**Hand-over after visit: palletising robot for the hire fleet**

The customer hires out palletising equipment to feed, seed and cement plants. They want a jointed-arm palletising robot, complete with its stand and a suction gripper for sacks. Their units change site every few months, work three shifts in dust, and are run by people who have never seen them before. We would build 800 a year.

What they need:

- 180 kg at the tool flange, gripper included, at 3,200 mm reach. Sacks weigh up to 50 kg and always travel flat.
- Pallets stand on the floor, 1.5 to 2.5 m from the robot's axis. The top of the highest sack is at 2 m.
- Pallets may stand anywhere round the robot, with no dead sector.
- The loaded arm swings round at 90°/s or more.
- The stand's feet fit in a square of 1.25 m and may be anchored. The complete unit weighs no more than 2,100 kg, for their forklifts.
- Tool flange to ISO 9409-1-125-6-M10, because they own other grippers.
- It runs from their existing cabinets: motor power from a 600 V link, 24 V for brakes, 27 V for electronics. Sites give 6 bar air and a separate 400 V feed for the vacuum source.
- The arm is to be IP65.

Hard use is the rule. Hirers drive arms into the ends of their travel; afterwards only small stop pieces may need renewing, never a main structural part. The gripper must come off in one piece. The vacuum source must come out while the robot stays standing. After each move a fitter must find every axis's zero again without survey equipment. Hirers also add their own sensors and sack guides to the gripper, and they must not have to drill it.

**Design reasoning**

**How many axes, and how high**

A sack that always lies flat needs three axes to place it, one to keep the flange level and one to turn it. A sixth axis, a roll in the forearm, would add a motor and reducer far out on the arm for a movement nobody asks for. Parallelogram rods could level the flange without a motor, but they put long rods and open joints where hirers knock them. I drive the levelling axis instead. The axes are A1 (turn), A2 (shoulder), A3 (elbow), A5 (level) and A6 (sack turn); there is no A4.

The lengths are 350 mm from A1 to A2, 1,350 for the link arm, 1,226 for the forearm and 280 out to the flange. The highest sack sets the stand. With its lift run out by 300 mm, the gripper's lip hangs 972 mm below the flange, and A5 sits 250 above it. A sack top at 2 m therefore puts A5 at 3,222 mm. With the base on the floor the shoulder is at 675 mm, and the 2,576 mm arm would place that sack only about 1.02 m from the axis. A pedestal of 1,100 mm lifts the shoulder to 1,775 and the distance becomes 350 + √(2,576² − 1,447²) + 280 = 2,761 mm.

**Holding 180 kg at arm's length**

The payload alone asks 1,766 N × 2.856 m = 5.0 kN m of A2, 2.66 of A3 and 0.49 of A5. With the arm's own mass, and the payload's centre some way out from the flange, I estimate 11.8, 5.0 and 1.13 kN m, still to be tested.

Each axis gets a servomotor with brake and resolver, a spur stage and a cycloidal reducer. The reducer's many pins share a shock, and its two angular-contact bearings carry the joint, so I need no others. At 85% efficiency:

- A1: 27 N m × 239 = 5.5 kN m
- A2: 36 N m × 247 = 7.6 kN m
- A3: 27 N m × 237 = 5.45 kN m
- A5: 9 N m × 158 = 1.21 kN m
- A6: 9 N m × 112 = 0.85 kN m

Peaks are double. A3 and A5 barely cover my estimates. A2 doesn't, so it gets a counterbalance. A coil spring rising from 32 to 51 kN over the 223 mm stroke has to yield about 600 mm in all. With 32 mm wire in 160 mm coils it gives some 19 mm a coil at 800 N/mm², so its closed coils alone would be a metre long, and the pins stand only 605 to 828 mm apart. I use a hydraulic cylinder with two gas accumulators. Bore 60 and rod 30 leave 2,120 mm², so 240 bar pulls with 51 kN. At full reach its lever is 203 mm, which takes about 10 kN m off the motor. The worst case moves to the arm leaning right back, where I estimate 6.8 kN m remains. If the gas is lost, 11.8 is still under the 15.1 kN m peak, so the arm can be driven home. Hot, the oil reaches 265 bar; at the tube's O-ring groove, with 3.5 mm of wall, that is 26.5 × 60 / 7 = 227 N/mm² in S355.

**A full turn, and what happens at its end**

A fixed stop on A1 would block about 9° on each side of the rear. I let the stop trail: a nose on the ring under the column pushes a 40 mm square pin along two rails, 77 mm either way. The nose passes the rear by 32 mm at 294 mm radius, so it stops at 186° and the controller may use ±185°. There the pin meets two steel tubes. At full speed the payload alone carries ½ × 180 × 5.9² = 3.1 kJ, and the whole arm about 5 kJ by estimate. The motor's 7 kg rotor, 94 mm across, brings another 0.7 kJ at 4,180 rpm. Two tubes folding at 60 kN over 44 mm would take 5.3 kJ, but the motor may still push with 11 / 0.294 = 37 kN, which would leave 3.6. So the tubes are 126 mm long and fold over 80 mm. That takes 9.6 kJ; the motor's 11 kN m, through the 16° that the arm still turns, uses 3.1 of it and leaves 6.5. The tubes are then replaced.

A2, A3 and A5 strike 42CrMo4 posts under polyurethane sleeves. On A2, 15.1 kN m at 247 mm is 61 kN; 50 mm out on a 44 mm post that is 365 N/mm²; A3's post sees 450 and A5's 330, where the steel yields at 650 or more. The posts hold the motors' peak torque but yield in a full-speed crash, so each has a thread to draw it out by. In the aluminium forearm they are pressed tighter, because that seat widens more than the steel when warm.

**Castings and the rest**

At 800 a year, sand casting suits the large hollow pieces: cores make the cable ways and gear rooms, and patterns are easily corrected. It asks for draft, 2° as a rule, rounded edges and about 2 to 4 mm of stock on machined faces. Base, column and link arm are ductile iron; the column's wall is 14 mm and the link arm's 12. Forearm and swing frame are A356, because their mass loads A2 and A3; iron would weigh 2.6 times as much. In one piece the link arm would be about 1.76 m long, and our mill takes 1,626 mm, so the lower segment of its foot belongs to the A2 gear cover.

The pedestal is sawn 150 × 8 tube, welded, and the seats for the base are milled once the top plate has its rails welded on. One rail is held by eight M12 screws; with it out, the blower slides from its shelf sideways. Pinions and centre gears are hobbed and case-hardened 16MnCr5. Brackets are laser-cut and bent.

**Lines that must survive the turning**

Seven cables and the air line cross A1 through the hollow reducer. They rise free for 590 mm, so 185° twists them by 314°/m, and a crash that folds the A1 tubes, to 202°, by 343; I specify cable for 360. At A6 the tool's cable and air pass a slip ring with a rotary union, and don't twist at all. The vacuum hose is too thick for that and runs outside.

**Gripper**

The cup's lip encloses 294 mm. At 0.2 bar it holds 1,360 N, against 740 N for a 50 kg sack at 1.5 g. Gripper and sack come to about 105 kg. An adapter stays on the robot flange, and the gripper leaves it as a unit by six M10 screws. Two slotted rails take the hirers' additions.

**Building it**

The A1 drive goes into the upturned column, which is lowered onto the base; both then go on the pedestal. Link arm, forearm and wrist follow with their reducers fitted, then motors, counterbalance, harness and gripper. A motor comes off with its reducer left in place, once the arm is propped, since the brake goes with the motor, and the oil is drained.

**Check against the brief**

- Payload 180 kg: not shown. Over my estimates A2 has 11%, less when the gas is hot, A3 9% and A5 7%. The moments must be worked out from weighed parts, then tested.
- Reach: met, 350 + 1,350 × cos 5° + 1,226 + 280 = 3,201 mm. A2 stops 5° above level, so a forearm of 1,220 would reach only 3,195.
- 50 kg sacks, kept flat: A5 keeps the flange level, and 1,360 N lifts the sack if the blower holds 0.2 bar against leaky sacks, still to be measured. Whether it holds sideways is to be tested: at 105°/s and full reach the sack pulls outward with 50 × 1.83² × 3.2 = 540 N, and only friction at the lip resists that. On 1,360 − 490 = 870 N it needs a coefficient of 0.62, too much for dusty sacks. I have the controller hold them to 90°/s within 2.5 m, which needs 0.35, and start and brake them at no more than 3 m/s², whose 150 N across makes it 0.39. An emergency stop with the drive's 11 kN m brakes the arm at some 9 m/s², which needs 0.63 and throws the sack. It needs a gentler ramp, with the contactors dropping only after it, or guards round the sack.
- Stack of 2 m between 1.5 and 2.5 m: met, with 2,761 mm at the top layer; at 1.5 m, a first sack with its top at 0.3 m folds A3 to 139° of its 155°.
- All round: the joint gives 370°. To be tested with the vacuum hose, whose slack round the column I haven't proved.
- 90°/s: geared for 105°/s at 4,180 of the motor's 4,600 rpm; loaded, to be tested.
- Feet: met, 1,130 × 1,070 mm. The vacuum hose dips close to the floor outside them and needs a guard; how far it must reach hangs on the hose's slack, which has to be proved first. Loose, the robot would tip: the loaded arm pulls with 11.8 kN m about A2 alone, and 1,973 kg × 9.81 × 0.535 m gives only 10.4. Every foot must be anchored, and the anchors' pull worked out.
- Mass: 1,098 + 650 + 45 + 55 = 1,848 kg of the 2,100, estimated; to be weighed. Two pockets in the base frame take the forks; a pose that balances there has to be worked out.
- Tool flange: met, six M10 on 125 mm, spigot 160, pilot 80. The customer's own grippers go on once the adapter and its slip ring are off. The adapter's locating pin is pressed into the adapter and comes off with it; left in the flange, it would ask for a hole in their plates.
- Cabinet supplies: met for the voltages, and A2's 52 A peak passes a 70 A connector. The blower runs on the 400 V feed and the gripper on 6 bar. Whether the existing cabinets give that current, feed the gripper 24 V and a field bus, and read the resolver board's data is to be tested.
- IP65: missed. The axes are sealed, but the connectors' backs lie open inside the base. They need a gasketed cover with cable glands. I have yet to place the glands and find room for the cables to bend between them and the harness clamp; then to be tested.
- End-of-travel crashes: missed. With the motor pushing, the A1 tubes take 6.5 kJ, against 5.7 in arm and rotor. They have little in hand, may bow instead of folding, and are to be tested, and the castings round the posts must be proved. A6 has no hard stop, so if it is driven past its limit it can tear the vacuum hose and drop the sack. It needs a trailing stop too, just past the hose's ±180°, still to be sized and given room between swing frame and gripper.
- Gripper off in one piece: met. Its screws bite in aluminium and wear it, so the adapter needs steel thread inserts.
- Blower out under the standing robot: met, 435 mm of blower through 630 mm.
- Zeroing: met. On each axis a gauge, which I send out with every robot, pushes a feeler into a V-notch.
- Additions without drilling: met, by M8 nuts in the rails' slots.
- Three shifts in dust: not shown. The life of reducers, seals and harness has to be worked out for that duty.
- 800 a year: the processes suit it. The thick rim round A3 in the forearm may shrink in casting, so I'll have the first ones examined.

Three limits go in the manual, with the order to anchor every foot at each new site. Sacks are swung within 2.5 m of the axis, at no more than 90°/s and 3 m/s². With the vacuum hose fitted, A6 keeps within ±180°. The harness loop hangs some 175 mm below the base and must be tied up if the robot travels without its pedestal.

**Still able to throw a sack**

The model that follows has the holes for the floor anchors, but not the hose's guard, the connectors' cover, the A6 stop, the thread inserts or a remedy for the emergency stop. These five and the sums still open hold up its release.

design.py (build123d, millimetres) builds the pieces and their assembly, and ends with product, the parts list, where each made piece names the folder of its shop programs. Part 1 of 5:

FILE: design.py
"""Five-axis palletising robot, 180 kg at 3,200 mm reach, on its pedestal, with a suction gripper for sacks."""

import math
from bisect import bisect
from functools import cache
from itertools import accumulate

from build123d import *


X, Y, Z = Vector(1, 0, 0), Vector(0, 1, 0), Vector(0, 0, 1)
CUT = Mode.SUBTRACT

# ---------------------------------------------------------------- axes and pose
PEDESTAL_H = 1100
A2_X, A2_Z = 350, 675
LINK_L, FOREARM_L = 1350, 1226
A6_X, A6_Z = 280, -250
BASE_TURN = -90
LINK_LEAN, FOREARM_DROP = -12.5, -1

BASE = Pos(0, 0, PEDESTAL_H) * Rot(0, 0, BASE_TURN)
COLUMN = Pos(0, 0, PEDESTAL_H)
LINK = COLUMN * Pos(A2_X, 0, A2_Z) * Rot(0, LINK_LEAN, 0)
FOREARM = LINK * Pos(0, 0, LINK_L) * Rot(0, FOREARM_DROP - LINK_LEAN, 0)
WRIST = FOREARM * Pos(FOREARM_L, 0, 0) * Rot(0, -FOREARM_DROP, 0)
TOOL = WRIST * Pos(A6_X, 0, A6_Z)

# ---------------------------------------------------------------- standard sizes
PITCH = {3: 0.5, 4: 0.7, 5: 0.8, 6: 1, 8: 1.25, 10: 1.5, 12: 1.75, 16: 2, 20: 2.5, 24: 3}
CLEARANCE = {3: 3.4, 4: 4.5, 5: 5.5, 6: 6.6, 8: 9, 10: 11, 12: 13.5, 16: 17.5, 20: 22, 24: 26}
CAP_HEAD = {3: (5.5, 2.5), 4: (7, 3), 5: (8.5, 4), 6: (10, 5), 8: (13, 6), 10: (16, 8), 12: (18, 10), 16: (24, 14), 20: (30, 17)}  # ISO 4762: head, key
CLINCH = {6: (8.7, 11, 4)}  # self-clinching nut: shank, body, height
PLAY, WIDE_PLAY = 0.04, 0.15  # a spigot in a bored register, and in a milled one of more than 100 across
MOTOR_PLAY, REDUCER_PLAY = 0.06, 0.08  # in the registers that centre a pinion to its gears, held to JS7
PRESS, SHAFT_FIT, SLIP = 0.02, 0.012, 0.02  # a ring or post in its seat (N7), a thin bearing on its shaft (k5), and what is pushed in by hand
WASHER = {6: (6.4, 12, 1.6), 8: (8.4, 16, 1.6), 10: (10.5, 20, 2), 24: (25, 44, 4)}  # ISO 7089: bore, outside, thickness
NOTCH_DEPTH, NOTCH_L = 2.5, 10  # the V-notch that marks an axis's zero
SQUEEZE = 0.12  # of a seal's section
RELIEF = 0.3  # a face that must not bear stands this far back
STOCK = 4  # on cast faces that are machined
DRAFT = 2


# ---------------------------------------------------------------- plain shapes
def frame(at, way, across=None):
    """The place at a point, with Z along way and X along across."""
    way = Vector(way).normalized()
    across = Vector(across or (X if abs(way.X) < 0.5 else Y))
    return Plane(at, across - way * across.dot(way), way).location


def circle_of(count, radius, centre=(0, 0, 0), way=Z, start=0):
    """Points evenly spaced round an axis."""
    return [(frame(centre, way) * Rot(0, 0, start + 360 * k / count) * Pos(radius, 0, 0)).position for k in range(count)]


def spun(outline, at=(0, 0, 0), way=Z):
    """The outline [(radius, height), ...] turned about an axis."""
    return Solid.revolve(Face(Wire.make_polygon([(r, 0, h) for r, h in outline])), 360, Axis.Z).locate(frame(at, way))


def rod(at, way, d, length, bore=0):
    return spun([(bore / 2, 0), (d / 2, 0), (d / 2, length), (bore / 2, length)], at, way)


def boss(at, way, d, length, draft=DRAFT, edge=4):
    """A cast boss, d across at its free end, with draft on its flank and a rounded edge."""
    shape = spun([(0, 0), (d / 2 + length * math.tan(math.radians(draft)), 0), (d / 2, length), (0, length + d / 2 * math.tan(math.radians(1.5)))])
    rim = [e for e in shape.edges().filter_by(GeomType.CIRCLE) if abs(e.radius - d / 2) < 1e-6 and abs(e.arc_center.Z - length) < 1e-6]
    return (shape.fillet(edge, rim) if edge else shape).moved(frame(at, way))


def block(x0, x1, y0, y1, z0, z1):
    return Solid.make_box(x1 - x0, y1 - y0, z1 - z0, Plane((x0, y0, z0)))


def outline_of(points, radius=0):
    """A flat face from its corners, all rounded to one radius."""
    face = Face(Wire.make_polygon([(*p, 0) for p in points]))
    return face.fillet_2d(radius, face.vertices()) if radius else face


def oblong(w, h, radius=0):
    return outline_of([(-w / 2, -h / 2), (w / 2, -h / 2), (w / 2, h / 2), (-w / 2, h / 2)], radius)


def pad(at, way, w, h, length, radius=8, across=None, draft=DRAFT):
    """A cast pad, w by h at its free end, with draft all round."""
    grow, place = length * math.tan(math.radians(draft)), frame(at, way, across)
    return Solid.make_loft([oblong(w + 2 * grow, h + 2 * grow, radius + grow).outer_wire().moved(place), oblong(w, h, radius).outer_wire().moved(place * Pos(0, 0, length))], True)


# ---------------------------------------------------------------- flowing shapes
def section(x, y0, y1, z0, z1, n, mid, crown, full, crowd):
    """The outline across X at x. It is widest at height mid, and highest at the fraction crown of its width.
    n: 2 is an ellipse, 6 nearly square; full weighs it for each quarter. Both halves lean in from mid by the draft."""
    y, edges = y0 + crown * (y1 - y0), []
    for high, quarters in ((z1 - mid, full[:2]), (z0 - mid, full[2:])):
        lean, fine = min(0.035 * abs(high), 0.3 * min(y1 - y, y - y0)), []
        for k in range(401):
            c, s = math.cos(k * math.pi / 400), math.sin(k * math.pi / 400) * (0 < k < 400)
            power = 2 / (2 + (n - 2) * quarters[c < 0])
            fine.append(Vector(x, y + math.copysign(((y - y0 if c < 0 else y1 - y) - lean * s**power) * abs(c) ** power, c), mid + high * s**power))
        steps = [b - a for a, b in zip(fine, fine[1:])]
        length = sum(step.length for step in steps)
        run = [0, *accumulate(a.length + crowd * length * a.get_angle(b) / 360 for a, b in zip(steps, steps[1:] + steps[-1:]))]  # crowd sets the points closer in the corners
        spots = [(bisect(run, s := run[-1] * k / 18) - 1, s) for k in range(1, 18)]
        points = [fine[0], *(fine[i] + (fine[i + 1] - fine[i]) * ((s - run[i]) / (run[i + 1] - run[i])) for i, s in spots), fine[-1]]
        ways = [Vector(0, -lean, way * high).normalized() * ((b - a).length if crowd else length / 18) for way, a, b in ((1, *points[:2]), (-1, *points[-2:]))]
        edges.append(Edge.make_spline(points, ways, parameters=list(range(19)), scale=False))
    return Wire(edges)


def barrel(row, depth):
    """Rows that round off the end at row, over depth, about the Y axis of the loft."""
    x, y0, y1, z0, z1, n = row
    z = (z0 + z1) / 2
    return [(x + depth * (1 - math.sqrt(1 - f * f)), y0, y1, z + (z0 - z) * f, z + (z1 - z) * f, n) for f in (0.15, 0.3, 0.45, 0.6, 0.75, 0.87, 0.95)]


def even(rows, count):
    """Rows at even steps, on curves that pass through the given ones and never overshoot them."""
    steps = [math.hypot(b[0] - a[0], max(abs(v - u) for u, v in zip(a[1:5], b[1:5]))) for a, b in zip(rows, rows[1:])]
    rates = [[(v - u) / h for u, v in zip(a, b)] for a, b, h in zip(rows, rows[1:], steps)]
    slopes = [rates[0], *([2 * p * q / (p + q) if p * q > 0 else 0 for p, q in zip(a, b)] for a, b in zip(rates, rates[1:])), rates[-1]]
    out = []
    for i in range(count):
        s, k = i * sum(steps) / (count - 1), 0
        while k < len(steps) - 1 and s > steps[k]:
            s, k = s - steps[k], k + 1
        t, h = s / steps[k], steps[k]
        out.append([(1 + 2 * t) * (1 - t) ** 2 * a + t * (1 - t) ** 2 * h * p + t * t * (3 - 2 * t) * b + t * t * (t - 1) * h * q for a, b, p, q in zip(rows[k], rows[k + 1], slopes[k], slopes[k + 1])])
    return out


def flowing(rows, at, wall=0, mid=0, crown=0.5, full=(1, 1, 1, 1), count=24, crowd=0):
    """A smooth solid along X of the plane at, through rows (x, y0, y1, z0, z1, n); with wall, the room inside it."""
    rows = even(rows, count)
    if wall:
        near = [(rows[max(k - 1, 0)], rows[min(k + 1, count - 1)]) for k in range(count)]
        rows = [(r[0], *(r[i] + wall * min(math.hypot(1, (b[i] - a[i]) / (b[0] - a[0])), 2.5) * (1 if i % 2 else -1) for i in range(1, 5)), r[5]) for r, (a, b) in zip(rows, near)]
    return Solid.make_loft([at * section(*r, mid, crown, full, crowd) for r in rows])


# ---------------------------------------------------------------- machined features
# Each cuts the piece that is being built, from the side that way points to, and is noted for its machining program.
FEATURES = []


def machined(kind, points, way, cutter, across=None, **sizes):
    points = [Vector(p) for p in points]
    FEATURES.append(dict(kind=kind, points=points, way=Vector(way), across=across, **sizes))
    add([cutter.moved(frame(p, way, across)) for p in points], mode=CUT)


def tap_drill(d, pitch):
    return {8: 6.8, 12: 10.2}.get(d) if pitch == PITCH.get(d) and d in (8, 12) else round(d - pitch, 1)


def faced(points, way, d, height=STOCK + 4, inner=0, free=False):
    """A round face, cleared to that height above it. inner is already open; free: nothing stands round it."""
    machined("face", points, way, rod((0, 0, 0), Z, d, height), d=d, height=height, inner=inner, free=free)


def milled(points, way, w, h, height=STOCK + 4, across=None, radius=11, free=False):
    """An oblong face or pocket floor, cleared to that height above it."""
    machined("flat", points, way, Solid.extrude(oblong(w, h, radius), Z * height), across, w=w, h=h, height=height, radius=radius, free=free)


def bored(points, way, d, depth, cored=0, lead=1):
    """A seat with a flat floor and a lead-in; cored is the size that is already open."""
    mouth = [(d / 2 + lead, 0), (d / 2, -lead)] if lead else [(d / 2, 0)]
    machined("bore", points, way, spun([(0, 0), *mouth, (d / 2, -depth), (0, -depth)]), d=d, depth=depth, cored=cored, lead=lead)


def spot_faced(points, way, d, height):
    """The seat of a screw's head, sunk from that height."""
    machined("spot", points, way, rod((0, 0, 0), Z, d, height), d=d, height=height)


def drilled(points, way, d, depth, above=0):
    machined("drill", points, way, rod(Z * above, -Z, d, depth + above), d=d, depth=depth, above=above)


def reamed(points, way, d, depth):
    """An H7 hole with a lead-in."""
    pilot = d - (0.5 if d > 13 else 0.2)
    cutter = spun([(0, 0), (d / 2 + 0.5, 0), (d / 2, -0.5), (d / 2, -depth), (pilot / 2, -depth), (pilot / 2, -depth - 2), (0, -depth - 2)])
    machined("ream", points, way, cutter, d=d, depth=depth, pilot=pilot)


def tapped(points, way, d, depth, pitch=None):
    """A thread of that depth, drilled two pitches deeper."""
    pitch = pitch or PITCH[d]
    core, deep = tap_drill(d, pitch), depth + 2 * pitch
    cutter = spun([(0, 0), (d / 2, 0), (d / 2, -depth), (core / 2, -depth), (core / 2, -deep), (0, -deep)])
    machined("tap", points, way, cutter, d=d, depth=depth, pitch=pitch, core=core, deep=deep)


def notched(point, way, along):
    """A V-notch of 90 degrees, with the round ends that a pointed cutter leaves."""
    def slot(r, z):
        a, b = (Vector(k * NOTCH_L / 2, 0, z) for k in (-1, 1))
        return Wire([Edge.make_line(a - Y * r, b - Y * r), Edge.make_three_point_arc(b - Y * r, b + X * r, b + Y * r), Edge.make_line(b + Y * r, a + Y * r), Edge.make_three_point_arc(a + Y * r, a - X * r, a - Y * r)])
    machined("notch", [point], way, Solid.make_loft([slot(NOTCH_DEPTH, 0), slot(0.05, 0.05 - NOTCH_DEPTH)], True), along, length=NOTCH_L, depth=NOTCH_DEPTH)


def threaded(d, pitch, z0, z1, inside=False):
    """A thread cut on the lathe; it is drawn at its major diameter."""
    FEATURES.append(dict(kind="thread", d=d, pitch=pitch, z0=z0, z1=z1, inside=inside))


def turned(outside, inside=(), start=0, edge=0.5, bevel=0):
    """A piece from the lathe, along Z from start: outside and inside are (diameter, height at which it ends); edges are chamfered, the first outer one by bevel if it is welded."""
    def chain(steps, way):
        points, z = [], start
        for k, (d, end) in enumerate(steps):
            before, after = steps[k - 1][0] if k else None, steps[k + 1][0] if k + 1 < len(steps) else None
            sharp = way < 0 and (d < 20 or d in CLEARANCE.values())  # drilled
            points += [(d / 2 - way * edge, z), (d / 2, z + edge)] if not sharp and (before is None or (d - before) * way > 4 * edge and way > 0) else [(d / 2, z)]
            points += [(d / 2, end - edge), (d / 2 - way * edge, end)] if not sharp and (after is None or (d - after) * way > 4 * edge and way > 0) else [(d / 2, end)]
            z = end
        return points
    outer, inner = chain(outside, 1), chain(inside or [(0, outside[-1][1])], -1)
    if bevel:
        outer[:2] = [(outside[0][0] / 2 - bevel, start), (outside[0][0] / 2, start + bevel)]
    FEATURES.append(dict(kind="turn", outer=outer, inner=inner, inside=list(inside), start=start))
    with BuildSketch(Plane.XZ) as half:
        Polygon(*outer, *inner[::-1], align=None)
    revolve(half.sketch, Axis.Z)


def grooved(d, z0, z1, bore=0):
    """A groove whose floor is d across, on the outside or in that bore."""
    FEATURES.append(dict(kind="groove", d=d, z0=z0, z1=z1, bore=bore))
    add(rod(Z * z0, Z, d, z1 - z0) if bore else rod(Z * z0, Z, 300, z1 - z0, d), mode=CUT)


def plate(face, thickness, holes=()):
    """A flat piece on the XY plane; holes are (x, y, diameter), cut with its outline."""
    with BuildSketch() as blank:
        add(face)
        for x, y, d in holes:
            with Locations((x, y)):
                Circle(d / 2, mode=CUT)
    FEATURES.append(dict(kind="plate", face=blank.sketch.face(), thickness=thickness))
    extrude(blank.sketch, thickness, dir=Z)


def strip(corners, thickness, radius, width, holes):
    """A bent strip, centred on Y. corners (x, z) are those of the face on its right hand; radius is the inner one.
    holes are (point on that face, diameter or outline)."""
    points = [Vector(x, 0, z) for x, z in corners]
    ways = [(b - a).normalized() for a, b in zip(points, points[1:])]
    lefts = [Vector(-w.Z, 0, w.X) for w in ways]
    other = [p + (a + b) * (thickness / (1 + a.dot(b))) for p, a, b in zip(points, [lefts[0], *lefts], [*lefts, lefts[-1]])]
    face = Face(Wire.make_polygon(points + other[::-1]))
    for p, q, a, b in zip(points[1:], other[1:], lefts, ways[1:]):
        for corner, r in zip((q, p) if a.dot(b) > 0 else (p, q), (radius, radius + thickness)):
            face = face.fillet_2d(r, [face.vertices().sort_by_distance(corner)[0]])
    holes = [(Vector(p), d if isinstance(d, Face) else Face(Wire.make_circle(d / 2))) for p, d in holes]
    FEATURES.append(dict(kind="strip", corners=corners, thickness=thickness, radius=radius, width=width, holes=holes))
    add(Solid.extrude(face.moved(Pos(0, -width / 2, 0)), Y * width))
    for p, opening in holes:
        leg = min(range(len(ways)), key=lambda k: Edge.make_line(points[k], points[k + 1]).distance_to(Vector(p.X, 0, p.Z)))
        add(Solid.extrude(opening.moved(frame(p, lefts[leg], ways[leg])), lefts[leg] * thickness), mode=CUT)


def gear_outline(module, teeth):
    """Involute teeth of 20 degrees, with one on +X."""
    pitch_r, angle = module * teeth / 2, math.radians(20)
    base_r, root_r, tip_r = pitch_r * math.cos(angle), pitch_r - 1.25 * module, pitch_r + module
    involute = lambda a: math.tan(a) - a
    half = lambda r: (math.pi * module / 2 - BACKLASH) / (2 * pitch_r) + involute(angle) - involute(math.acos(min(base_r / r, 1)))
    low = root_r + 0.35 * module
    flank = [(r, half(r)) for r in (low + (tip_r - low) * k / 4 for k in range(5))]
    foot, edges = (root_r, min(half(low) + 0.25 * module / root_r, 0.92 * math.pi / teeth)), []
    for k in range(teeth):
        at = lambda r, a: Vector(r * math.cos(a + 2 * math.pi * k / teeth), r * math.sin(a + 2 * math.pi * k / teeth))
        rise, fall = [at(r, -a) for r, a in (foot, *flank)], [at(r, a) for r, a in (foot, *flank)][::-1]
        edges += [Edge.make_spline(rise), Edge.make_line(rise[-1], fall[0]), Edge.make_spline(fall), Edge.make_line(fall[-1], at(root_r, 2 * math.pi / teeth - foot[1]))]
    return Wire(edges)


def hobbed(module, teeth, z0, z1):
    FEATURES.append(dict(kind="hob", module=module, teeth=teeth, z0=z0, z1=z1))
    gaps = Face(Wire.make_circle(module * teeth / 2 + 2 * module), [gear_outline(module, teeth)])
    add(Solid.extrude(gaps.moved(Pos(Z * z0)), Z * (z1 - z0)), mode=CUT)


# ---------------------------------------------------------------- standard parts
# Cap screws are of class 12.9, bolts and studs of 8.8; all are tightened to torque and set in thread-locking compound.
# In cast aluminium, those that carry a reducer or a motor go about 2 d deep or more, and take the torque of class 8.8: 30 kN on an M10, whose thread strips at 78.
LUG_T, LUG_END, TOOTHED_WASHER = 1, Vector(22, 0, 3.2), (6.4, 11, 0.7)  # DIN 46234 ring lug and DIN 6798 washer for M6


def hexagon(flats, z0, height):
    return Solid.extrude(outline_of([(p.X, p.Y) for p in circle_of(6, flats / math.sqrt(3))]).moved(Pos(Z * z0)), Z * height)


@cache
def make_cap_screw(d, length):  # ISO 4762
    head, key = CAP_HEAD[d]
    with BuildPart() as screw:
        add(spun([(0, -length), (d / 2 - 0.6, -length), (d / 2, 0.6 - length), (d / 2, 0), (head / 2, 0), (head / 2, 0.9 * d), (head / 2 - 0.1 * d, d), (0, d)]))
        add(hexagon(key, 0.45 * d, d), mode=CUT)
    return screw.part


def make_hex_bolt(d, length, flats, height):  # ISO 4017
    with BuildPart() as bolt:
        add([rod((0, 0, 0), -Z, d, length), hexagon(flats, 0, height)])
    return bolt.part


def make_stud(d, length):
    with BuildPart() as stud:
        add(rod((0, 0, 0), -Z, d, length))
    return stud.part


def make_nut(d, flats, height):  # ISO 4032 and 4035
    with BuildPart() as nut:
        add(hexagon(flats, 0, height))
        add(rod((0, 0, 0), Z, d, height), mode=CUT)
    return nut.part


def make_clinch_nut(d):
    shank, body, height = CLINCH[d]
    with BuildPart() as nut:
        add([rod((0, 0, 0), Z, body, height, d), rod((0, 0, 0), -Z, shank, 0.9, d)])
    return nut.part


def make_ring(bore, outside, width):
    with BuildPart() as ring:
        add(rod((0, 0, 0), Z, outside, width, bore))
    return ring.part


def make_dowel(d, length):  # ISO 2338
    with BuildPart() as dowel:
        add(spun([(0, 0), (d / 2 - 1, 0), (d / 2, 1), (d / 2, length - 1), (d / 2 - 1, length), (0, length)]))
    return dowel.part


def make_sword_pin(d, length, shank):
    """Its shank is ground to a press fit. Its head is ground to a diamond, and bears only on two narrow lands, toward +Y and -Y."""
    tight, head = d + 0.025, d - 0.01
    with BuildPart() as pin:
        add(spun([(0, 0), (d / 2 - 1, 0), (tight / 2, 1), (tight / 2, shank - 1), (head / 2, shank - 1), (head / 2, length - 1), (d / 2 - 1, length), (0, length)]))
        with BuildSketch(Plane.XY.offset(shank - 1)) as relief:
            Circle(d)
            Polygon((0.35 * d, 0), (d / 8, d / 2), (-d / 8, d / 2), (-0.35 * d, 0), (-d / 8, -d / 2), (d / 8, -d / 2), align=None, mode=CUT)
        extrude(relief.sketch, length, mode=CUT)
    return pin.part


def make_ring_lug():
    """Its wire leaves along +X."""
    with BuildPart() as lug:
        add([rod((0, 0, 0), Z, 12, LUG_T), block(0, 14, -2, 2, 0, LUG_T), rod(LUG_END, -X, 6, 10)])
        add(rod((0, 0, 0), Z, 6.4, LUG_T), mode=CUT)
    return lug.part


def make_race(bore, outside, width, outer):
    """The inner ring of a rolling bearing, or its outer ring with the rolling elements."""
    split = bore + 0.32 * (outside - bore)
    return make_ring(split + 0.1, outside, width) if outer else make_ring(bore, split, width)


def make_o_ring(bore, cord):
    with BuildPart() as ring:
        Torus((bore + cord) / 2, cord / 2)
    return ring.part


def make_lip_seal(shaft, outside, width):  # ISO 6194
    r, R = shaft / 2, outside / 2
    lip = r - SQUEEZE * (R - r)
    with BuildPart() as seal:
        add(spun([(r + 1, width), (R, width), (R, 0), (R - 2, 0), (R - 2, width - 2), (r + 3, width - 2), (r + 3, 1), (r + 1, 1), (lip, 2), (lip, 3)]))
    return seal.part


def make_plug(d, length):  # DIN 908
    with BuildPart() as plug:
        add([rod((0, 0, 0), -Z, d, length), rod((0, 0, 0), Z, d + 5, 4)])
        add(hexagon(d / 2, -2, 8), mode=CUT)
    return plug.part


def make_stud_part(outline, thread, length):
    """A round fitting on a threaded stud."""
    with BuildPart() as fitting:
        add([spun([(0, 0), *outline, (0, outline[-1][1])]), rod((0, 0, 0), -Z, thread, length)])
    return fitting.part


# ---------------------------------------------------------------- drives
class Sizes:
    def __init__(self, **sizes):
        self.__dict__.update(sizes)


# Servomotors, from the flange face, shaft along +Z. Spigots and bolt circles are those of IEC 60072: 180 on 215, and 110 on 130.
BIG_MOTOR = Sizes(side=188, length=245, flange=14, spigot=180, circle=215, screw=12, shaft=32, shaft_l=58, key=(10, 3), centre_screw=8, sleeve=48, bearing=(35, 72, 17), power=40, mouth=14)
LONG_MOTOR = Sizes(**{**BIG_MOTOR.__dict__, "length": 271})  # the next stack length in that frame, for A2
SMALL_MOTOR = Sizes(side=118, length=215, flange=10, spigot=110, circle=130, screw=8, shaft=24, shaft_l=50, key=(8, 3), centre_screw=6, sleeve=40, bearing=(25, 52, 15), power=23, mouth=-14)
SPIGOT_H, SLEEVE_START, KEY_START, KEY_L = 4, 10, 12, 25
PINION_WAY = 84  # the cored hole under a motor
SIGNAL_THREAD = 17
SOCKETS = {40: Sizes(out=24, up=76, half=22, plug=70, amperes=70), 23: Sizes(out=17, up=62, half=14, plug=50, amperes=30), 17: Sizes(out=17, up=28, half=14, plug=50, amperes=4)}  # round connectors, by their thread

# Cycloidal reducers, from the carrier's face along +Z: the case runs from case_0 to its seat, and its pilot on to width.
# carrier, bore, pilot, outside, lip and the names in _r are radii; bolts and screws are (count, thread).
# sunk: how deep the screws' heads lie in notches of the case. ports: its radial oil plugs, as (angle, height); on A5 and A6 each lies between two screws.
A1_GEAR = Sizes(carrier=175, bore=187, pilot=195, outside=205, case_0=8, seat=120, width=132, flange=36, lip=78.5, bolt_r=150, bolts=(18, 16), case_r=222, screws=(36, 12), crank_r=122, crank_d=30, pins=60, face=16, hollow=110, sun_r=75, sunk=0, ports=((30, 26),))
A2_GEAR = Sizes(carrier=156, bore=168, pilot=176, outside=205, case_0=24, seat=128, width=135, flange=36, lip=120, bolt_r=136, bolts=(18, 16), case_r=190, screws=(24, 12), crank_r=69, crank_d=32, pins=56, face=18, hollow=0, sunk=0, ports=())
A3_GEAR = Sizes(carrier=126, bore=138, pilot=144, outside=170, case_0=20, seat=95, width=120, flange=32, lip=108, bolt_r=108, bolts=(18, 12), case_r=157, screws=(24, 10), crank_r=63, crank_d=26, pins=60, face=16, hollow=0, sunk=0, ports=())
A5_GEAR = Sizes(carrier=95, bore=101, pilot=104, outside=122, case_0=15, seat=68, width=88, flange=33, lip=57.5, bolt_r=85, bolts=(16, 8), case_r=113, screws=(16, 8), crank_r=42, crank_d=16, pins=40, face=11, hollow=0, sunk=8, ports=((78.75, 30), (258.75, 30)))
A6_GEAR = Sizes(**{**A5_GEAR.__dict__, "case_0": 0, "seat": 53, "width": 73, "flange": 18, "bolts": (12, 8), "crank_r": 68, "crank_d": 12, "hollow": 68, "sun_r": 42, "ports": ((258.75, 16),)})
FACE_SEAL = 110  # the O-ring in a solid carrier's face; a hollow one has it in its bore, round the cable tube
REGISTER, THROW = 4, 1.2  # a carrier sits this deep in its link; the cranks' eccentricity

# First stages: module, teeth of the motor's pinion, teeth of the wheel that it drives.
A1_TEETH, A2_TEETH, A3_TEETH, A5_TEETH, A6_TEETH = (2, 22, 136), (1.5, 17, 75), (1.5, 17, 67), (1, 17, 67), (2, 18, 78)
BACKLASH = 0.1

A1_FACE, A2_FACE, A3_FACE, A5_FACE, A6_FACE = 230, -20, -150, 48, -234  # the carriers' faces
A1_SEAT, A2_SEAT, A3_SEAT, A5_SEAT, A6_SEAT = A1_FACE + A1_GEAR.seat, A2_FACE - A2_GEAR.seat, A3_FACE + A3_GEAR.seat, A5_FACE - A5_GEAR.seat, A6_FACE + A6_GEAR.seat
A6_TURN = 45  # where the A6 motor stands round its axis
A1_MOTOR = Vector(-A1_TEETH[0] * sum(A1_TEETH[1:]) / 2, 0, 500)
A2_MOTOR, A3_MOTOR, A5_MOTOR = Vector(A2_X, 12, A2_Z), Vector(0, 52, 0), Vector(0, 66, 0)
A6_MOTOR = circle_of(1, A6_TEETH[0] * sum(A6_TEETH[1:]) / 2, (A6_X, 0, -50), Z, A6_TURN)[0]

# The centre gears of the two hollow axes, on the reducer's input shaft; z is from the carrier's face.
A1_WHEEL = Sizes(z=142, face=25, web=12, bore=120, screw=8, screw_l=25, bearing=(120, 150, 16), seal=(110, 130, 12))
A6_WHEEL = Sizes(z=78, face=14, web=7, bore=80, screw=6, screw_l=16, bearing=(80, 100, 10), seal=(68, 85, 8))
WHEEL_GAP = 3  # between a centre gear and its bearing or the casting

# Pinions, from the motor's flange: where the teeth start and end, and the length of the centre screw.
A1_PINION = Sizes(motor=BIG_MOTOR, teeth=A1_TEETH, z0=101, z1=130, screw_l=80)
A2_PINION = Sizes(motor=LONG_MOTOR, teeth=A2_TEETH, z0=139, z1=160, screw_l=110)
A3_PINION = Sizes(motor=BIG_MOTOR, teeth=A3_TEETH, z0=88, z1=107, screw_l=55)
A5_PINION = Sizes(motor=SMALL_MOTOR, teeth=A5_TEETH, z0=85, z1=100, screw_l=60)
A6_PINION = Sizes(motor=SMALL_MOTOR, teeth=A6_TEETH, z0=90, z1=108, screw_l=60)


def carrier_bolts(gear, at, way):
    return circle_of(gear.bolts[0], gear.bolt_r, at, way)


def case_screws(gear, at, way):
    return circle_of(gear.screws[0], gear.case_r, at, way)


def wheel_screws(gear, z=0):
    return circle_of(6, gear.hollow / 2 + 15, Z * z)


def motor_screws(motor, at, way, turn=0):
    return circle_of(4, motor.circle / 2, at, way, 45 + turn)


def motor_seat(motor, at, way, cored, thread, turn=0):
    """The register of a motor, round the cored hole that its pinion passes, and its four threads. An O-ring is squeezed in its lead-in."""
    bored([at], way, motor.spigot + MOTOR_PLAY, SPIGOT_H + 1, cored, 2)
    tapped(motor_screws(motor, at, way, turn), way, motor.screw, thread)


def case_seat(gear, at, way, cored, thread, screws=None):
    """The pilot bore of a reducer's case, and its ring of threads."""
    bored([at], way, 2 * gear.pilot + REDUCER_PLAY, gear.width - gear.seat + 1, cored)
    tapped(screws or case_screws(gear, at, way), way, gear.screws[1], thread)


def case_ports(gear):
    """The seat of each oil plug in a reducer's case, and the way that it faces."""
    return [(way * (gear.outside - 3) + Z * height, way) for angle, height in gear.ports for way in circle_of(1, 1, start=angle)]


def a6_screws(at):
    """The place beside the A6 pinion takes no screw: its hole would open the oil room."""
    return [p for k, p in enumerate(case_screws(A6_GEAR, at, Z)) if 360 * k / A6_GEAR.screws[0] != A6_TURN]


def bearing_height(wheel):
    return wheel.z + wheel.face + WHEEL_GAP


def tube_seats(wheel, teeth, face, cored):
    """From below: the roof over the centre gear, and the seats of its bearing, whose outer ring slides in with retaining compound, and of the cable tube's seal."""
    at = face + Z * bearing_height(wheel)
    faced([at], -Z, teeth[0] * (teeth[2] + 2) + 2 * WHEEL_GAP, 2, cored)
    bored([at], -Z, wheel.bearing[1] + SLIP, wheel.bearing[2], cored)
    bored([at + Z * wheel.bearing[2]], -Z, wheel.seal[1], wheel.seal[2], cored)


def motor_layout(m):
    """Heights of the stack, the rear bearing, the brake and the resolver."""
    return Sizes(stack=(-m.bearing[2] - 26, 92 - m.length), rear=80 - m.length - m.bearing[2], brake=32 - m.length, resolver=15 - m.length, bore=m.side - 30)


def socket_of(m, thread):
    """The mouth of a motor's power or resolver socket; it points to -Y."""
    s = SOCKETS[thread]
    return Vector(m.side / 2 + s.out, m.mouth, s.up - m.length)


@cache
def make_motor_housing(m):
    at, cover = motor_layout(m), 70 - m.length
    with BuildPart() as housing:
        with BuildSketch() as flange:
            Rectangle(m.side, m.side)
            Circle(m.circle / 2 + m.screw, mode=Mode.INTERSECT)
        extrude(flange.sketch, cover)
        with BuildSketch(Plane.XY.offset(-m.flange)) as grooves:
            with PolarLocations(m.circle / 2 + m.screw, 4, 45):
                SlotOverall(4 * m.screw, 2 * m.screw)
        extrude(grooves.sketch, -m.length, mode=CUT)
        with BuildSketch(Plane.XY.offset(cover)) as cap:
            RegularPolygon(m.side / 2 - 2, 8, major_radius=False, rotation=22.5)
        extrude(cap.sketch, -60)
        chamfer(housing.faces().sort_by(Axis.Z)[0].edges(), 8)
        add([rod((0, 0, 0), Z, m.spigot, SPIGOT_H), rod(Z * -m.length, Z, m.side / 4, 12)])
        for thread in (m.power, SIGNAL_THREAD):
            mouth, half = socket_of(m, thread), SOCKETS[thread].half
            add([block(m.side / 2 - 12, mouth.X + half, mouth.Y, mouth.Y + 2 * half, mouth.Z - half, mouth.Z + half), rod(mouth, -Y, thread, 10)])
        add(rod(Z * (at.rear + m.bearing[2]), Z, at.bore, -at.rear - 2 * m.bearing[2] - 4), mode=CUT)
        add(rod(Z * (at.rear - 2), Z, m.bearing[1], -at.rear - 2), mode=CUT)
        add([rod(Z * at.brake, Z, m.side - 40, at.rear - at.brake - 2), rod(Z * at.resolver, Z, 52, 17), rod(Z * -5, Z, m.bearing[0] + 1, 10)], mode=CUT)
        drilled(motor_screws(m, (0, 0, 0), Z), Z, CLEARANCE[m.screw], m.flange)
    return housing.part


def rotor_d(m):
    return m.side // 2


@cache
def make_stator(m):
    at = motor_layout(m)
    with BuildPart() as stator:
        add(rod(Z * at.stack[1], Z, at.bore, at.stack[0] - at.stack[1], rotor_d(m) + 1))
        add(rod(Z * (at.stack[1] - 10), Z, at.bore - 12, at.stack[0] - at.stack[1] + 28, rotor_d(m) + 8))  # end windings
    return stator.part


@cache
def make_rotor(m):
    at = motor_layout(m)
    with BuildPart() as rotor:
        add([rod(Z * at.stack[1], Z, rotor_d(m), at.stack[0] - at.stack[1]), rod(Z * (at.resolver + 2), Z, m.bearing[0] - 0.1, -at.resolver - 2), rod((0, 0, 0), Z, m.shaft, m.shaft_l)])
        add(rod(Z * (at.rear + m.bearing[2] + 0.1), Z, m.bearing[0] + 8, -at.rear - 2 * m.bearing[2] - 4.2))
        add(block(0, m.shaft / 2 + m.key[1], -m.key[0] / 2, m.key[0] / 2, KEY_START, KEY_START + KEY_L))  # DIN 6885 key
        add(rod(Z * m.shaft_l, -Z, m.centre_screw, 24), mode=CUT)
    return rotor.part


@cache
def make_motor_bearings(m):
    with BuildPart() as pair:
        add(rod((0, 0, 0), Z, m.bearing[1], m.bearing[2], m.bearing[0]))
    return pair.part


@cache
def make_brake(m):
    at = motor_layout(m)
    with BuildPart() as brake:
        add(rod(Z * at.brake, Z, m.side - 40, at.rear - at.brake - 2, m.bearing[0] + 1))
        add(rod(Z * (at.brake + 6), Z, m.side, 1, m.side - 50), mode=CUT)  # the armature's air gap
    return brake.part


@cache
def make_resolver(m):
    with BuildPart() as resolver:
        add(rod(Z * motor_layout(m).resolver, Z, 52, 16, m.bearing[0] + 1))
    return resolver.part


def make_round_plug(thread):
    length = SOCKETS[thread].plug
    with BuildPart() as plug:
        add(spun([(thread / 2, 0), (thread / 2 + 2.5, 0), (thread / 2 + 2.5, 20), (thread / 2, 22), (thread / 2, length - 12), (thread / 2 - 2, length), (0, length), (0, 10), (thread / 2, 10)]))
    return plug.part


def gear_layout(g):
    """Heights in a reducer: two main bearings with the two discs between them, and the spur gears above."""
    top = g.width - g.face - 9
    share = (top - g.flange) / 4.4
    return Sizes(top=top, share=share, bearings=(g.flange, top - share), discs=(g.flange + share + 0.02, g.flange + 2.2 * share + 0.48), disc=1.2 * share - 0.5, race=2 * g.carrier - g.bore, gears=top + 1,
                 cranks=circle_of(3, g.crank_r), posts=circle_of(3, (g.crank_r + g.hollow / 2 + 2 * g.carrier - g.bore) / 2.3, start=60), post_d=(g.carrier - g.hollow / 2) / 4,
                 middle=g.hollow + 12.1 if g.hollow else 2 * g.crank_r - 1.5 * g.crank_d - 18)


@cache
def make_reducer_case(g):
    at = gear_layout(g)
    pin_r, pins_0 = at.race + 3, g.flange + at.share
    with BuildPart() as case:
        add(spun([(g.bore, g.case_0), (g.outside - 2, g.case_0), (g.outside, g.case_0 + 2), (g.outside, g.seat), (g.pilot, g.seat), (g.pilot, g.width - 1), (g.pilot - 1, g.width), (g.lip, g.width),
                  (g.lip, g.width - 6.5), (g.bore, g.width - 6.5), (g.bore, at.bearings[1]), (pin_r, at.bearings[1]), (pin_r, pins_0), (g.bore, pins_0)]))
        add([rod(p, Z, g.carrier // 25, at.bearings[1] - pins_0) for p in circle_of(g.pins, pin_r, Z * pins_0)])
        if g.case_r > g.outside:
            add(rod(Z * g.seat, -Z, 2 * g.case_r + 20, RING_FLANGE, 2 * g.pilot))
        add(rod(Z * (g.seat + 2), Z, 2 * g.pilot + 2, 2.8, 2 * g.pilot - 3.2), mode=CUT)  # O-ring groove
        drilled(case_screws(g, Z * g.seat, Z), Z, CLEARANCE[g.screws[1]], g.seat)
        if g.sunk:
            add([Solid.extrude(oblong(32, 16, 7).moved(frame(p + p.normalized() * 8 + Z * g.case_0, Z, p)), Z * g.sunk) for p in case_screws(g, (0, 0, 0), Z)], mode=CUT)
        for p, way in case_ports(g):
            add([rod(p, way, 18, 4), rod(p, -way, 10, 12), rod(p, -way, 5, g.outside - g.bore)], mode=CUT)
    return case.part


@cache
def make_carrier(g):
    at = gear_layout(g)
    with BuildPart() as carrier:
        add(spun([(0, 0), (g.carrier - 1, 0), (g.carrier, 1), (g.carrier, g.flange - 0.1), (at.race - 0.05, g.flange - 0.1), (at.race - 0.05, g.flange + at.share), (0, g.flange + at.share)]))
        add([rod(Z * at.bearings[1], Z, 2 * at.race - 0.1, at.share), *(rod(p + Z * g.flange, Z, at.post_d, at.top - g.flange) for p in at.posts)])
        add(rod(Z * 8, Z, at.middle, g.width), mode=CUT)
        add(rod((0, 0, 0), Z, g.hollow + PLAY if g.hollow else at.middle, 8), mode=CUT)
        add(rod(Z * 2.6, Z, g.hollow + 3, 2.8) if g.hollow else rod((0, 0, 0), Z, FACE_SEAL + 4.8, 1.5, FACE_SEAL - 0.8), mode=CUT)  # O-ring groove
        add([rod(p + Z * 12, Z, g.crank_d + 0.1, g.width) for p in at.cranks], mode=CUT)
        add([rod(p, Z, g.bolts[1], carrier_thread(g)) for p in carrier_bolts(g, (0, 0, 0), Z)], mode=CUT)
    return carrier.part


def carrier_thread(g):
    return g.flange - 3


@cache
def make_cycloid_disc(g):
    at = gear_layout(g)
    crest = at.race + 3 - g.carrier // 25 / 2 - 0.2
    with BuildPart() as disc:
        with BuildSketch() as lobed:
            with BuildLine():
                rim = circle_of(2 * (g.pins - 1), crest)
                for a, b, c in zip(rim[::2], rim[1::2], rim[2::2] + rim[:1]):
                    ThreePointArc(a * (1 - 2 * THROW / crest), b, c * (1 - 2 * THROW / crest))
            make_face()
            Circle(at.middle / 2 + THROW, mode=CUT)
            with Locations(*at.cranks):
                Circle(0.65 * g.crank_d + THROW + 0.1, mode=CUT)
            with Locations(*at.posts):
                Circle(at.post_d / 2 + THROW, mode=CUT)
        extrude(lobed.sketch, at.disc)
    return disc.part


@cache
def make_crank(g, teeth=None):
    """A crankshaft with its two eccentrics and its spur gear."""
    at = gear_layout(g)
    with BuildPart() as crank:
        add(rod(Z * 12.1, Z, g.crank_d, at.gears - 12))
        add([rod((way * THROW, 0, z), Z, 1.3 * g.crank_d, at.disc) for way, z in zip((1, -1), at.discs)])
        wheel = Face(gear_outline(teeth[0], teeth[2]) if teeth else Wire.make_circle(g.crank_r - g.sun_r - 0.1))
        add(Solid.extrude(wheel.moved(Pos(Z * at.gears)), Z * g.face))
    return crank.part


def make_main_bearing(g):
    return make_ring(2 * gear_layout(g).race, 2 * g.bore, gear_layout(g).share)


def make_input_shaft(g, wheel):
    at = gear_layout(g)
    with BuildPart() as shaft:
        add([rod(Z * 8.1, Z, g.hollow + 12, at.gears - 8), rod(Z * at.gears, Z, 2 * g.sun_r, g.face + 2), rod(Z * (g.width - 6), Z, 2 * g.lip - 3, wheel.z - g.width + 6)])
        add(rod(Z * wheel.z, Z, wheel.bore + SHAFT_FIT, bearing_height(wheel) + wheel.bearing[2] - wheel.z - 1))
        add(rod((0, 0, 0), Z, g.hollow + 2, 300), mode=CUT)
        add([rod(p, -Z, wheel.screw, wheel.screw_l - wheel.web + 1) for p in wheel_screws(g, wheel.z)], mode=CUT)
    return shaft.part


def centre_screw_seat(p):
    return p.motor.shaft_l + p.screw_l - 2.25 * p.motor.centre_screw


def make_pinion(p):
    m, (module, teeth, _) = p.motor, p.teeth
    sleeve_end = m.shaft_l + 8
    with BuildPart() as pinion:
        turned([(m.sleeve, sleeve_end), (module * (teeth + 2), p.z1)], [(m.shaft + 0.02, m.shaft_l), (CLEARANCE[m.centre_screw], centre_screw_seat(p)), (CAP_HEAD[m.centre_screw][0] + 1, p.z1)], SLEEVE_START, 0.3)
        grooved(module * (teeth - 2.5) - 1, sleeve_end, p.z0)
        hobbed(module, teeth, p.z0, p.z1)
        add(block(0, m.shaft / 2 + m.key[1] + 0.3, -m.key[0] / 2 - 0.01, m.key[0] / 2 + 0.01, SLEEVE_START, KEY_START + KEY_L + 3), mode=CUT)
    return pinion.part


def make_centre_gear(g, wheel, teeth):
    tip = teeth[0] * (teeth[2] + 2)
    with BuildPart() as gear:
        turned([(tip, wheel.face)], [(wheel.bore + PLAY, wheel.web), (tip - 32, wheel.face)], edge=0.3)
        hobbed(teeth[0], teeth[2], 0, wheel.face)
        drilled(wheel_screws(g, wheel.web), Z, CLEARANCE[wheel.screw], wheel.web + 1)
    return gear.part


def make_bearing_spacer(wheel):
    """Lies on a centre gear's web; the bearing's inner ring is pressed home against it."""
    height = wheel.face - wheel.web + WHEEL_GAP
    with BuildPart() as spacer:
        turned([(wheel.bore + 6, height)], [(wheel.bore + 0.1, height)], edge=0.3)
    return spacer.part


A1_TUBE_FLANGE, A1_TUBE_L, A6_TUBE_FLANGE, A6_TUBE_L = (138, 8), 214, (76, 5), 125  # each flange is clamped under its reducer's carrier


def make_a1_cable_tube():
    with BuildPart() as tube:
        turned([A1_TUBE_FLANGE, (A1_GEAR.hollow, A1_TUBE_L)], [(100, A1_TUBE_L)], edge=1)
    return tube.part


def make_a6_cable_tube():
    with BuildPart() as tube:
        turned([A6_TUBE_FLANGE, (A6_GEAR.hollow, A6_TUBE_L)], [(60, A6_TUBE_L)], edge=1)
    return tube.part


# ---------------------------------------------------------------- end stops
# A solid post, pressed deep into its casting, under a polyurethane cap. At the drives' peak torque they take 61, 55 and 17 kN, and bend at 365, 450 and 330 N/mm2 of 750.
# They lie 2 degrees past the controller's limits, and are drawn by their thread and renewed after a crash at speed
A2_STOP = Sizes(post=44, depth=60, length=75, cap=76, puller=12, press=PRESS)
A3_STOP = Sizes(post=36, depth=60, length=46, cap=50, puller=10, press=0.06)  # tighter in the aluminium forearm, whose seats widen as the gears warm it
A5_STOP = Sizes(post=24, depth=40, length=46, cap=34, puller=8, press=0.045)
STOP_COLLAR_H, STOP_CROWN = 5, 4


def make_buffer_post(s):
    with BuildPart() as post:
        turned([(s.post + s.press, 0), (s.post + 10, STOP_COLLAR_H), (s.post, s.length)], start=1 - s.depth)
        tapped([Z * s.length], Z, s.puller, 1.5 * s.puller)
    return post.part


def make_buffer_cap(s):
    with BuildPart() as cap:
        add(rod(Z * STOP_COLLAR_H, Z, s.cap, s.length - STOP_COLLAR_H + STOP_CROWN))
        fillet(cap.edges().sort_by(Axis.Z)[-1], STOP_CROWN - 1)
        add(rod((0, 0, 0), Z, s.post + 0.1, s.length), mode=CUT)
    return cap.part


def buffer_seats(s, points, way):
    bored(points, way, s.post, s.depth)


# ---------------------------------------------------------------- counterbalance: where it is pinned
PIVOT = Vector(-458, -240, 605)  # on the column
CRANK = Vector(-205, PIVOT.Y, -20)  # on the link arm
EAR, EAR_D, EAR_END = Vector(-172, 0, 177), 56, -86  # on the link arm; strikes the A2 buffers
CRANK_PIN_D, CRANK_SEAT_D, PIVOT_PIN_D, FORK_GAP = 40, 48, 50, 54
BRACKET_SCREWS = 30  # hose brackets: from screw to screw
OIL_THREAD = (16, 14, 1.5)

# Mastering: each axis has a cartridge whose sprung feeler a gauge pushes into a V-notch on the other link
GAUGE_THREAD, FEELER_D, FEELER_WAY, FEELER_LIFT = (16, 14, 1.5), 8, 12, 2
SHORT_REACH, WRIST_REACH, SHOULDER_REACH = 49, 92, 136  # from the cartridge's seat to the notched face
A1_ZERO, A2_ZERO, A3_ZERO, A5_ZERO = 60, -30, 120, 50  # where the feelers drop in, and A6 at 0


def about_y(p, angle):
    return (Rot(0, angle, 0) * Pos(p)).position


def pair(at, across, spacing=BRACKET_SCREWS):
    return [Vector(at) + across * (k * spacing / 2) for k in (-1, 1)]


def four(at, u, v):
    return [Vector(at) + u * (i / 2) + v * (k / 2) for i in (-1, 1) for k in (-1, 1)]


def gauge_seat(at, way, wall, height=12):
    spot_faced([at], way, 28, height)
    tapped([at], way, *GAUGE_THREAD)
    drilled([at], way, FEELER_WAY, wall)


def make_zeroing_cartridge(reach):
    tip, r = FEELER_LIFT - reach, FEELER_D / 2
    with BuildPart() as cartridge:
        add(spun([(0, tip), (r, tip + r), (r, -12), (8, -12), (8, 0), (11, 0), (11, 6), (8, 6), (8, 10), (10, 10), (10, 22), (8, 24), (0, 24)]))
    return cartridge.part


def oil_port(points, way, wall, height=12):
    spot_faced(points, way, 26, height)
    tapped(points, way, *OIL_THREAD)
    drilled(points, way, 12, wall)


# ---------------------------------------------------------------- pedestal
PEDESTAL_X, PEDESTAL_Y, TOP_T, FOOT_T, FOOT_W = 1030, 970, 30, 20, 250
TUBE, TUBE_WALL, TUBE_R = 150, 8, 12
RAIL_Z, LOW_RAIL_Z = 535, 175
SEAT_W, SEAT_DEPTH = 196, 2  # for the base's four feet
TOP_Z = PEDESTAL_H + SEAT_DEPTH - TOP_T
LEG_L = TOP_Z - FOOT_T
LEGS = four(Z * FOOT_T, X * (PEDESTAL_X - TUBE), Y * (PEDESTAL_Y - TUBE))
SHELF = (400, PEDESTAL_Y - TUBE + 60, 12)  # carries the blower
SHELF_Z = LOW_RAIL_Z + TUBE / 2
BLOWER_SCREWS = four((0, 0, 0), X * 290, Y * 140)
RAIL_X, RAIL_Y = PEDESTAL_X - 2 * TUBE, PEDESTAL_Y - 2 * TUBE
# The middle rail at the back is bolted in, so that the blower comes out sideways under the standing robot
RAIL_END, RAIL_FLANGE_T, CLEAT_T, RAIL_END_SCREWS = (TUBE, 250), 12, 20, four((0, 0, 0), X * 80, Y * 206)
SERVICE_RAIL_L = RAIL_Y - 2 * (RAIL_FLANGE_T + CLEAT_T)

BASE_HALF, BASE_WAIST, FOOT_H = 415, 385, 30
BASE_BOLTS = [p for u, v in ((375, 285), (285, 375)) for p in four((0, 0, 0), X * 2 * u, Y * 2 * v)]
BASE_STUDS = four((0, 0, 0), X * 660, Y * 660)
BASE_FEET = four((0, 0, 0), X * 636, Y * 636)
BASE_PINS, PIN_DEPTH = [Vector(385, 243, 0), Vector(-385, -243, 0)], 20  # a round pin and a sword pin


def make_tube(length):
    with BuildPart() as tube:
        with BuildSketch() as section_:
            RectangleRounded(TUBE, TUBE, TUBE_R)
            RectangleRounded(TUBE - 2 * TUBE_WALL, TUBE - 2 * TUBE_WALL, TUBE_R - TUBE_WALL, mode=CUT)
        extrude(section_.sketch, length)
        drilled([(0, TUBE / 2, length / 2)], Y, 6, TUBE_WALL + 2)  # vent for welding
    return tube.part

def make_top_plate():
    """Its seats and pin holes are cut in one set-up, after its four rails are welded on."""
    seat = Z * (TOP_T - SEAT_DEPTH)
    with BuildPart() as top:
        plate(oblong(PEDESTAL_Y, PEDESTAL_X, TUBE_R) - oblong(480, 460, 40), TOP_T)  # the A1 carrier's screws and the cables are reached through the opening
        tapped([p + Z * TOP_T for p in BASE_BOLTS + BASE_STUDS], Z, 24, TOP_T + 6)
        milled([p + seat for p in BASE_FEET], Z, SEAT_W, SEAT_W, SEAT_DEPTH)
        reamed([p + seat for p in BASE_PINS], Z, 20, PIN_DEPTH)
    return top.part


def make_rail_flange():
    with BuildPart() as flange:
        plate(oblong(*RAIL_END, 10), RAIL_FLANGE_T, [(p.X, p.Y, CLEARANCE[12]) for p in RAIL_END_SCREWS])
    return flange.part


def make_rail_cleat():
    with BuildPart() as cleat:
        plate(oblong(TUBE - 2 * TUBE_R, RAIL_END[1], 10), CLEAT_T)
        tapped([p + Z * CLEAT_T for p in RAIL_END_SCREWS], Z, 12, CLEAT_T + 4)
    return cleat.part


def make_foot_plate():
    with BuildPart() as foot:
        plate(oblong(FOOT_W, FOOT_W, 15), FOOT_T, [(p.X, p.Y, 22) for p in four((0, 0, 0), X * (FOOT_W - 56), Y * (FOOT_W - 56))])  # for M20 floor anchors
    return foot.part


def make_blower_shelf():
    with BuildPart() as shelf:
        plate(oblong(*SHELF[:2], 10), SHELF[2])
        tapped([p + Z * SHELF[2] for p in BLOWER_SCREWS], Z, 12, SHELF[2] + 4)
    return shelf.part


HOSE_D = 64
BLOWER_AXIS, BLOWER_INLET = 215, Vector(70, 220, 75)


def make_blower():
    with BuildPart() as blower:
        add([block(-170, 170, -100, 100, 0, 8), block(-120, 120, -95, 95, 8, 130)])
        add(spun([(0, 0), (120, 0), (165, 22), (195, 50), (200, 80), (190, 125), (0, 125)], (0, -215, BLOWER_AXIS), Y))
        add([block(105, 192, -3, 3, 0, 50).moved(frame((0, -213, BLOWER_AXIS), Y) * Rot(0, 0, a)) for a in range(0, 360, 12)])
        add([rod((0, -92, BLOWER_AXIS), Y, 190, 300), block(-55, 55, 0, 110, BLOWER_AXIS + 80, BLOWER_AXIS + 150)])
        add([rod((way * BLOWER_INLET.X, -92, BLOWER_INLET.Z), Y, 100, 272) for way in (-1, 1)])  # silencers
        add(rod(BLOWER_INLET, -Y, HOSE_D - 6, 42))
        add([rod((way * BLOWER_INLET.X, BLOWER_INLET.Y, BLOWER_INLET.Z), -Y, 50, 300) for way in (-1, 1)], mode=CUT)
        drilled([p + Z * 8 for p in BLOWER_SCREWS], Z, CLEARANCE[12], 8)
    return blower.part


def make_hose_cuff():
    """The spigot ends on z = 0, and the hose is screwed in from +Z"""
    r = HOSE_D / 2
    with BuildPart() as cuff:
        add(spun([(r - 3.2, -26), (r + 1, -26), (r + 1, -20), (r + 2, -20), (r + 2, -8), (r + 1, -8), (r + 4, 0), (r + 4, 24), (r + 0.5, 24), (r + 0.5, 0), (r - 3.2, 0)]))
        add(rod((r + 6, -12, -14), Y, 11, 24))  # the worm of its clip
    return cuff.part


# ---------------------------------------------------------------- base frame
BASE_PARTING, BASE_DECK = 10, 200
TUNNEL_ROOF = BASE_DECK - 4  # over the harness, behind the connector panel
BASE_ROWS = [(FOOT_H - 2, 205, 405, 365, 130), (192, 96, 388, 238, 125), (207, 82, 368, 220, 116), (224, 76, 186, 186, 76)]  # z, then two corners of a quarter
BASE_ROOM_ROWS = [(-20, 218, 394, 378, 121), (182, 90, 373, 226, 116), (194, 76, 355, 208, 110), (208, 70, 180, 180, 70)]
FORK_POCKET = (290, 137, 176, 72)  # y, z, width, height
TOWER_BACK, TOWER_FRONT, TOWER_W, TOWER_H = -380, -328, 200, 330
# The trailing stop: the ring's nose pushes a square pin along two greased rails, so that A1 passes 180 degrees both ways. At 186 degrees the pin meets a pair of tubes,
# which fold at 60 kN each over 80 and take the 5.7 kJ of the stretched, loaded arm and the rotor at full speed, with the motor still pushing
STOP_X, STOP_W, STOP_TRAVEL, STOP_PLAY = -278, 40, 77, 0.4
STOP_RAIL_T, STOP_POCKET, STOP_RAIL_END, STOP_FRONT = 40, 34, 14, -243
CRUSH_D, CRUSH_BORE, CRUSH_L, CRUSH_FLOOR, CRUSH_CAP = 25, 19.5, 126, 6, 6
STOP_REACH = STOP_TRAVEL + STOP_W / 2 + CRUSH_CAP + CRUSH_L  # half a pocket's length
LOWER_RAIL = Sizes(z=224, back=-323, screws=-310.5, opens=Z)
UPPER_RAIL = Sizes(z=310, back=-361, screws=-344, opens=-Z)
STOP_SCREWS, STOP_DOWELS, STOP_GRIP = (-51, -17, 17, 51), (-80, 80), 23
STOP_FLOOR = LOWER_RAIL.z + STOP_RAIL_T - STOP_POCKET
STOP_PIN_L = UPPER_RAIL.z + STOP_POCKET - STOP_FLOOR - 1
A1_GAUGE_R = 266
BOND_AT = Vector(TOWER_BACK, -20, 262)  # the earth wire's screw in the casting
BOX_SCREWS = four((TOWER_BACK, 0, 183), Y * 150, Z * 268)
BOX_OUTLINE = [(TOWER_BACK, 36), (TOWER_BACK, 66), (-490, 66), (-425, 300), (TOWER_BACK, 300), (TOWER_BACK, 330)]  # of the connector panel, x and z
BOX_W, BOX_T = 190, 3


def mirrored(quarter):
    half = quarter + [(-x, y) for x, y in quarter[::-1]]
    return half + [(x, -y) for x, y in half[::-1]]


def stepped(rows, radius):
    return Solid.make_loft([outline_of(mirrored([(c, d), (a, b)]), radius).outer_wire().moved(Pos(Z * z)) for z, a, b, c, d in rows], True)


def drafted(points, z0, z1, radius, inset):
    """A plate on an outline, smaller by about inset at z1."""
    centre = sum((Vector(p) for p in points), Vector()) / len(points)
    small = [tuple(Vector(p) - (Vector(p) - centre).normalized() * inset)[:2] for p in points]
    return Solid.make_loft([outline_of(p, radius).outer_wire().moved(Pos(Z * z)) for p, z in ((points, z0), (small, z1))], True)


@cache
def base_skin():
    with BuildPart() as skin:
        add(drafted(mirrored([(BASE_WAIST, 150), (BASE_HALF, 220), (BASE_HALF, 305), (305, BASE_HALF)]), BASE_PARTING, FOOT_H + 2, 25, 1.5))
        for turn in range(0, 360, 90):
            add(drafted([(414, 222), (414, 304), (304, 414), (222, 414), (222, 372), (352, 222)], BASE_PARTING, -STOCK, 25, 2).moved(Rot(0, 0, turn)))
        add(stepped(BASE_ROWS, 30))
        add(pad((330, 0, 260), -Z, 250, 200, 155, 30, draft=8), mode=CUT)  # the recess at the front
        add(boss((195, 0, 100), Z, 100, 118, 5, 8))
        add(boss(Z * 190, Z, 2 * A1_GEAR.carrier + 30, A1_FACE + REGISTER + 2 - 190))
        add(pad((-285, 0, BASE_PARTING + 1), Z, 190, TOWER_W + 6, 221, 20, draft=1.5))
        add(pad(((TOWER_BACK - 2 + TOWER_FRONT) / 2, 0, BASE_PARTING + 1), Z, TOWER_FRONT - TOWER_BACK + 2, TOWER_W, TOWER_H + 3 - BASE_PARTING - 1, 12, draft=1.2))
        add(block(TOWER_BACK - 30, TOWER_BACK, -125, 125, FOOT_H + 3, TOWER_H + 10), mode=CUT)  # the connector panel's seat
    return skin.part


@cache
def base_room():
    y, z, w, h = FORK_POCKET
    with BuildPart() as room:
        add(stepped(BASE_ROOM_ROWS, 18))
        add(pad((330, 0, 260), -Z, 280, 230, 170, 40, draft=8), mode=CUT)
        add(boss((195, 0, 60), Z, 70, 138, 5, 8))
        add(rod(Z * (BASE_DECK - 3), Z, 2 * A1_GEAR.carrier + 20, 60), mode=CUT)
        add([block(-400, 400, way * 190 - 6, way * 190 + 6, 70, 260) for way in (-1, 1)], mode=CUT)  # the fork pockets' inner walls
        add(pad((-270, 0, 45), Z, 186, TOWER_W - 34, TUNNEL_ROOF - 45, 15, draft=0))
        add(pad((-350, 0, 140), -X, 130, 112, 70, 20, draft=0))
        add(rod(Z * 190, Z, 104, 60))
        add([pad((-430, way * y, z), X, w, h, 860, 28, draft=0) for way in (-1, 1)])
    return room.part


@cache
def base_casting():
    return base_skin() - base_room()


def make_base_frame():
    top = Z * (A1_FACE + REGISTER)
    with BuildPart() as base:
        add(base_casting())
        milled(BASE_FEET, -Z, 200, 200, STOCK + 1, free=True)
        drilled(BASE_BOLTS + BASE_STUDS, -Z, CLEARANCE[24], FOOT_H + 5)
        reamed(BASE_PINS, -Z, 20, FOOT_H + 5)
        spot_faced(carrier_bolts(A1_GEAR, Z * BASE_DECK, Z), -Z, 28, 5)
        faced([top], Z, 2 * A1_GEAR.carrier + 40, inner=104, free=True)
        bored([top], Z, 2 * A1_GEAR.carrier + WIDE_PLAY, REGISTER, 104)
        bored([Z * A1_FACE], Z, A1_TUBE_FLANGE[0] + 0.2, A1_TUBE_FLANGE[1], 104)
        drilled(carrier_bolts(A1_GEAR, Z * A1_FACE, Z), Z, CLEARANCE[16], A1_FACE - BASE_DECK + 5)
        spot_faced([p + Z * FOOT_H for p in BASE_BOLTS + BASE_STUDS], Z, 48, 4)
        milled([(-350, 0, TOWER_H)], Z, TOWER_W + 10, 80, across=Y, free=True)
        for rail, front in ((UPPER_RAIL, TOWER_FRONT + 14), (LOWER_RAIL, STOP_FRONT + 4)):
            back = rail.back - 1
            milled([((front + back) / 2, 0, rail.z)], Z, TOWER_W + 36, front - back, TOWER_H - rail.z if rail is UPPER_RAIL else 10, Y)
            tapped(on_rail(rail, STOP_SCREWS), Z, 10, 20)
            reamed(on_rail(rail, STOP_DOWELS), Z, 16, 20)
        tapped([*BOX_SCREWS, BOND_AT], -X, 6, 11)
        tapped(bracket_holes(LOWER_SEAT), -Z, 8, 14)
    return base.part


def on_rail(rail, places, height=0):
    return [Vector(rail.screws, y, rail.z + height) for y in places]


def pocket_floor(rail):
    return STOP_RAIL_T / 2 + rail.opens.Z * (STOP_RAIL_T / 2 - STOP_POCKET)


def crush_seat(rail, way):
    """Where a tube stands on the end of a rail's pocket, from the rail's underside."""
    return Vector(STOP_X, way * STOP_REACH, pocket_floor(rail) + rail.opens.Z * STOP_POCKET / 2)


def make_stop_rail(rail):
    """Lies on z = 0."""
    half = STOP_REACH + STOP_RAIL_END
    with BuildPart() as part:
        add(block(rail.back, STOP_FRONT, -half, half, 0, STOP_RAIL_T))
        milled([(STOP_X, 0, pocket_floor(rail))], rail.opens, 2 * STOP_REACH, STOP_W + STOP_PLAY, STOP_POCKET, Y, 7.5)
        spot_faced(on_rail(rail, STOP_SCREWS, STOP_GRIP - rail.z), Z, 17.5, STOP_RAIL_T - STOP_GRIP)
        drilled(on_rail(rail, STOP_SCREWS, STOP_GRIP - rail.z), Z, CLEARANCE[10], STOP_GRIP + 1)
        reamed(on_rail(rail, STOP_DOWELS, STOP_RAIL_T - rail.z), Z, 16, STOP_RAIL_T + 1)
        for way in (-1, 1):
            drilled([crush_seat(rail, way) + Y * (way * STOP_RAIL_END)], Y * way, CLEARANCE[6], STOP_RAIL_END + 1)
        if rail is UPPER_RAIL:
            notched((-A1_GAUGE_R, 0, STOP_RAIL_T), Z, X)
    return part.part


def make_stop_pin():
    with BuildPart() as pin:
        with BuildSketch() as square:
            Rectangle(STOP_W, STOP_W)
        extrude(square.sketch, STOP_PIN_L)
    return pin.part


def make_crush_tube():
    with BuildPart() as tube:
        turned([(CRUSH_D, CRUSH_L)], [(tap_drill(6, 1), CRUSH_FLOOR), (CRUSH_BORE, CRUSH_L)])
        tapped([(0, 0, 0)], -Z, 6, CRUSH_FLOOR + 2)
    return tube.part
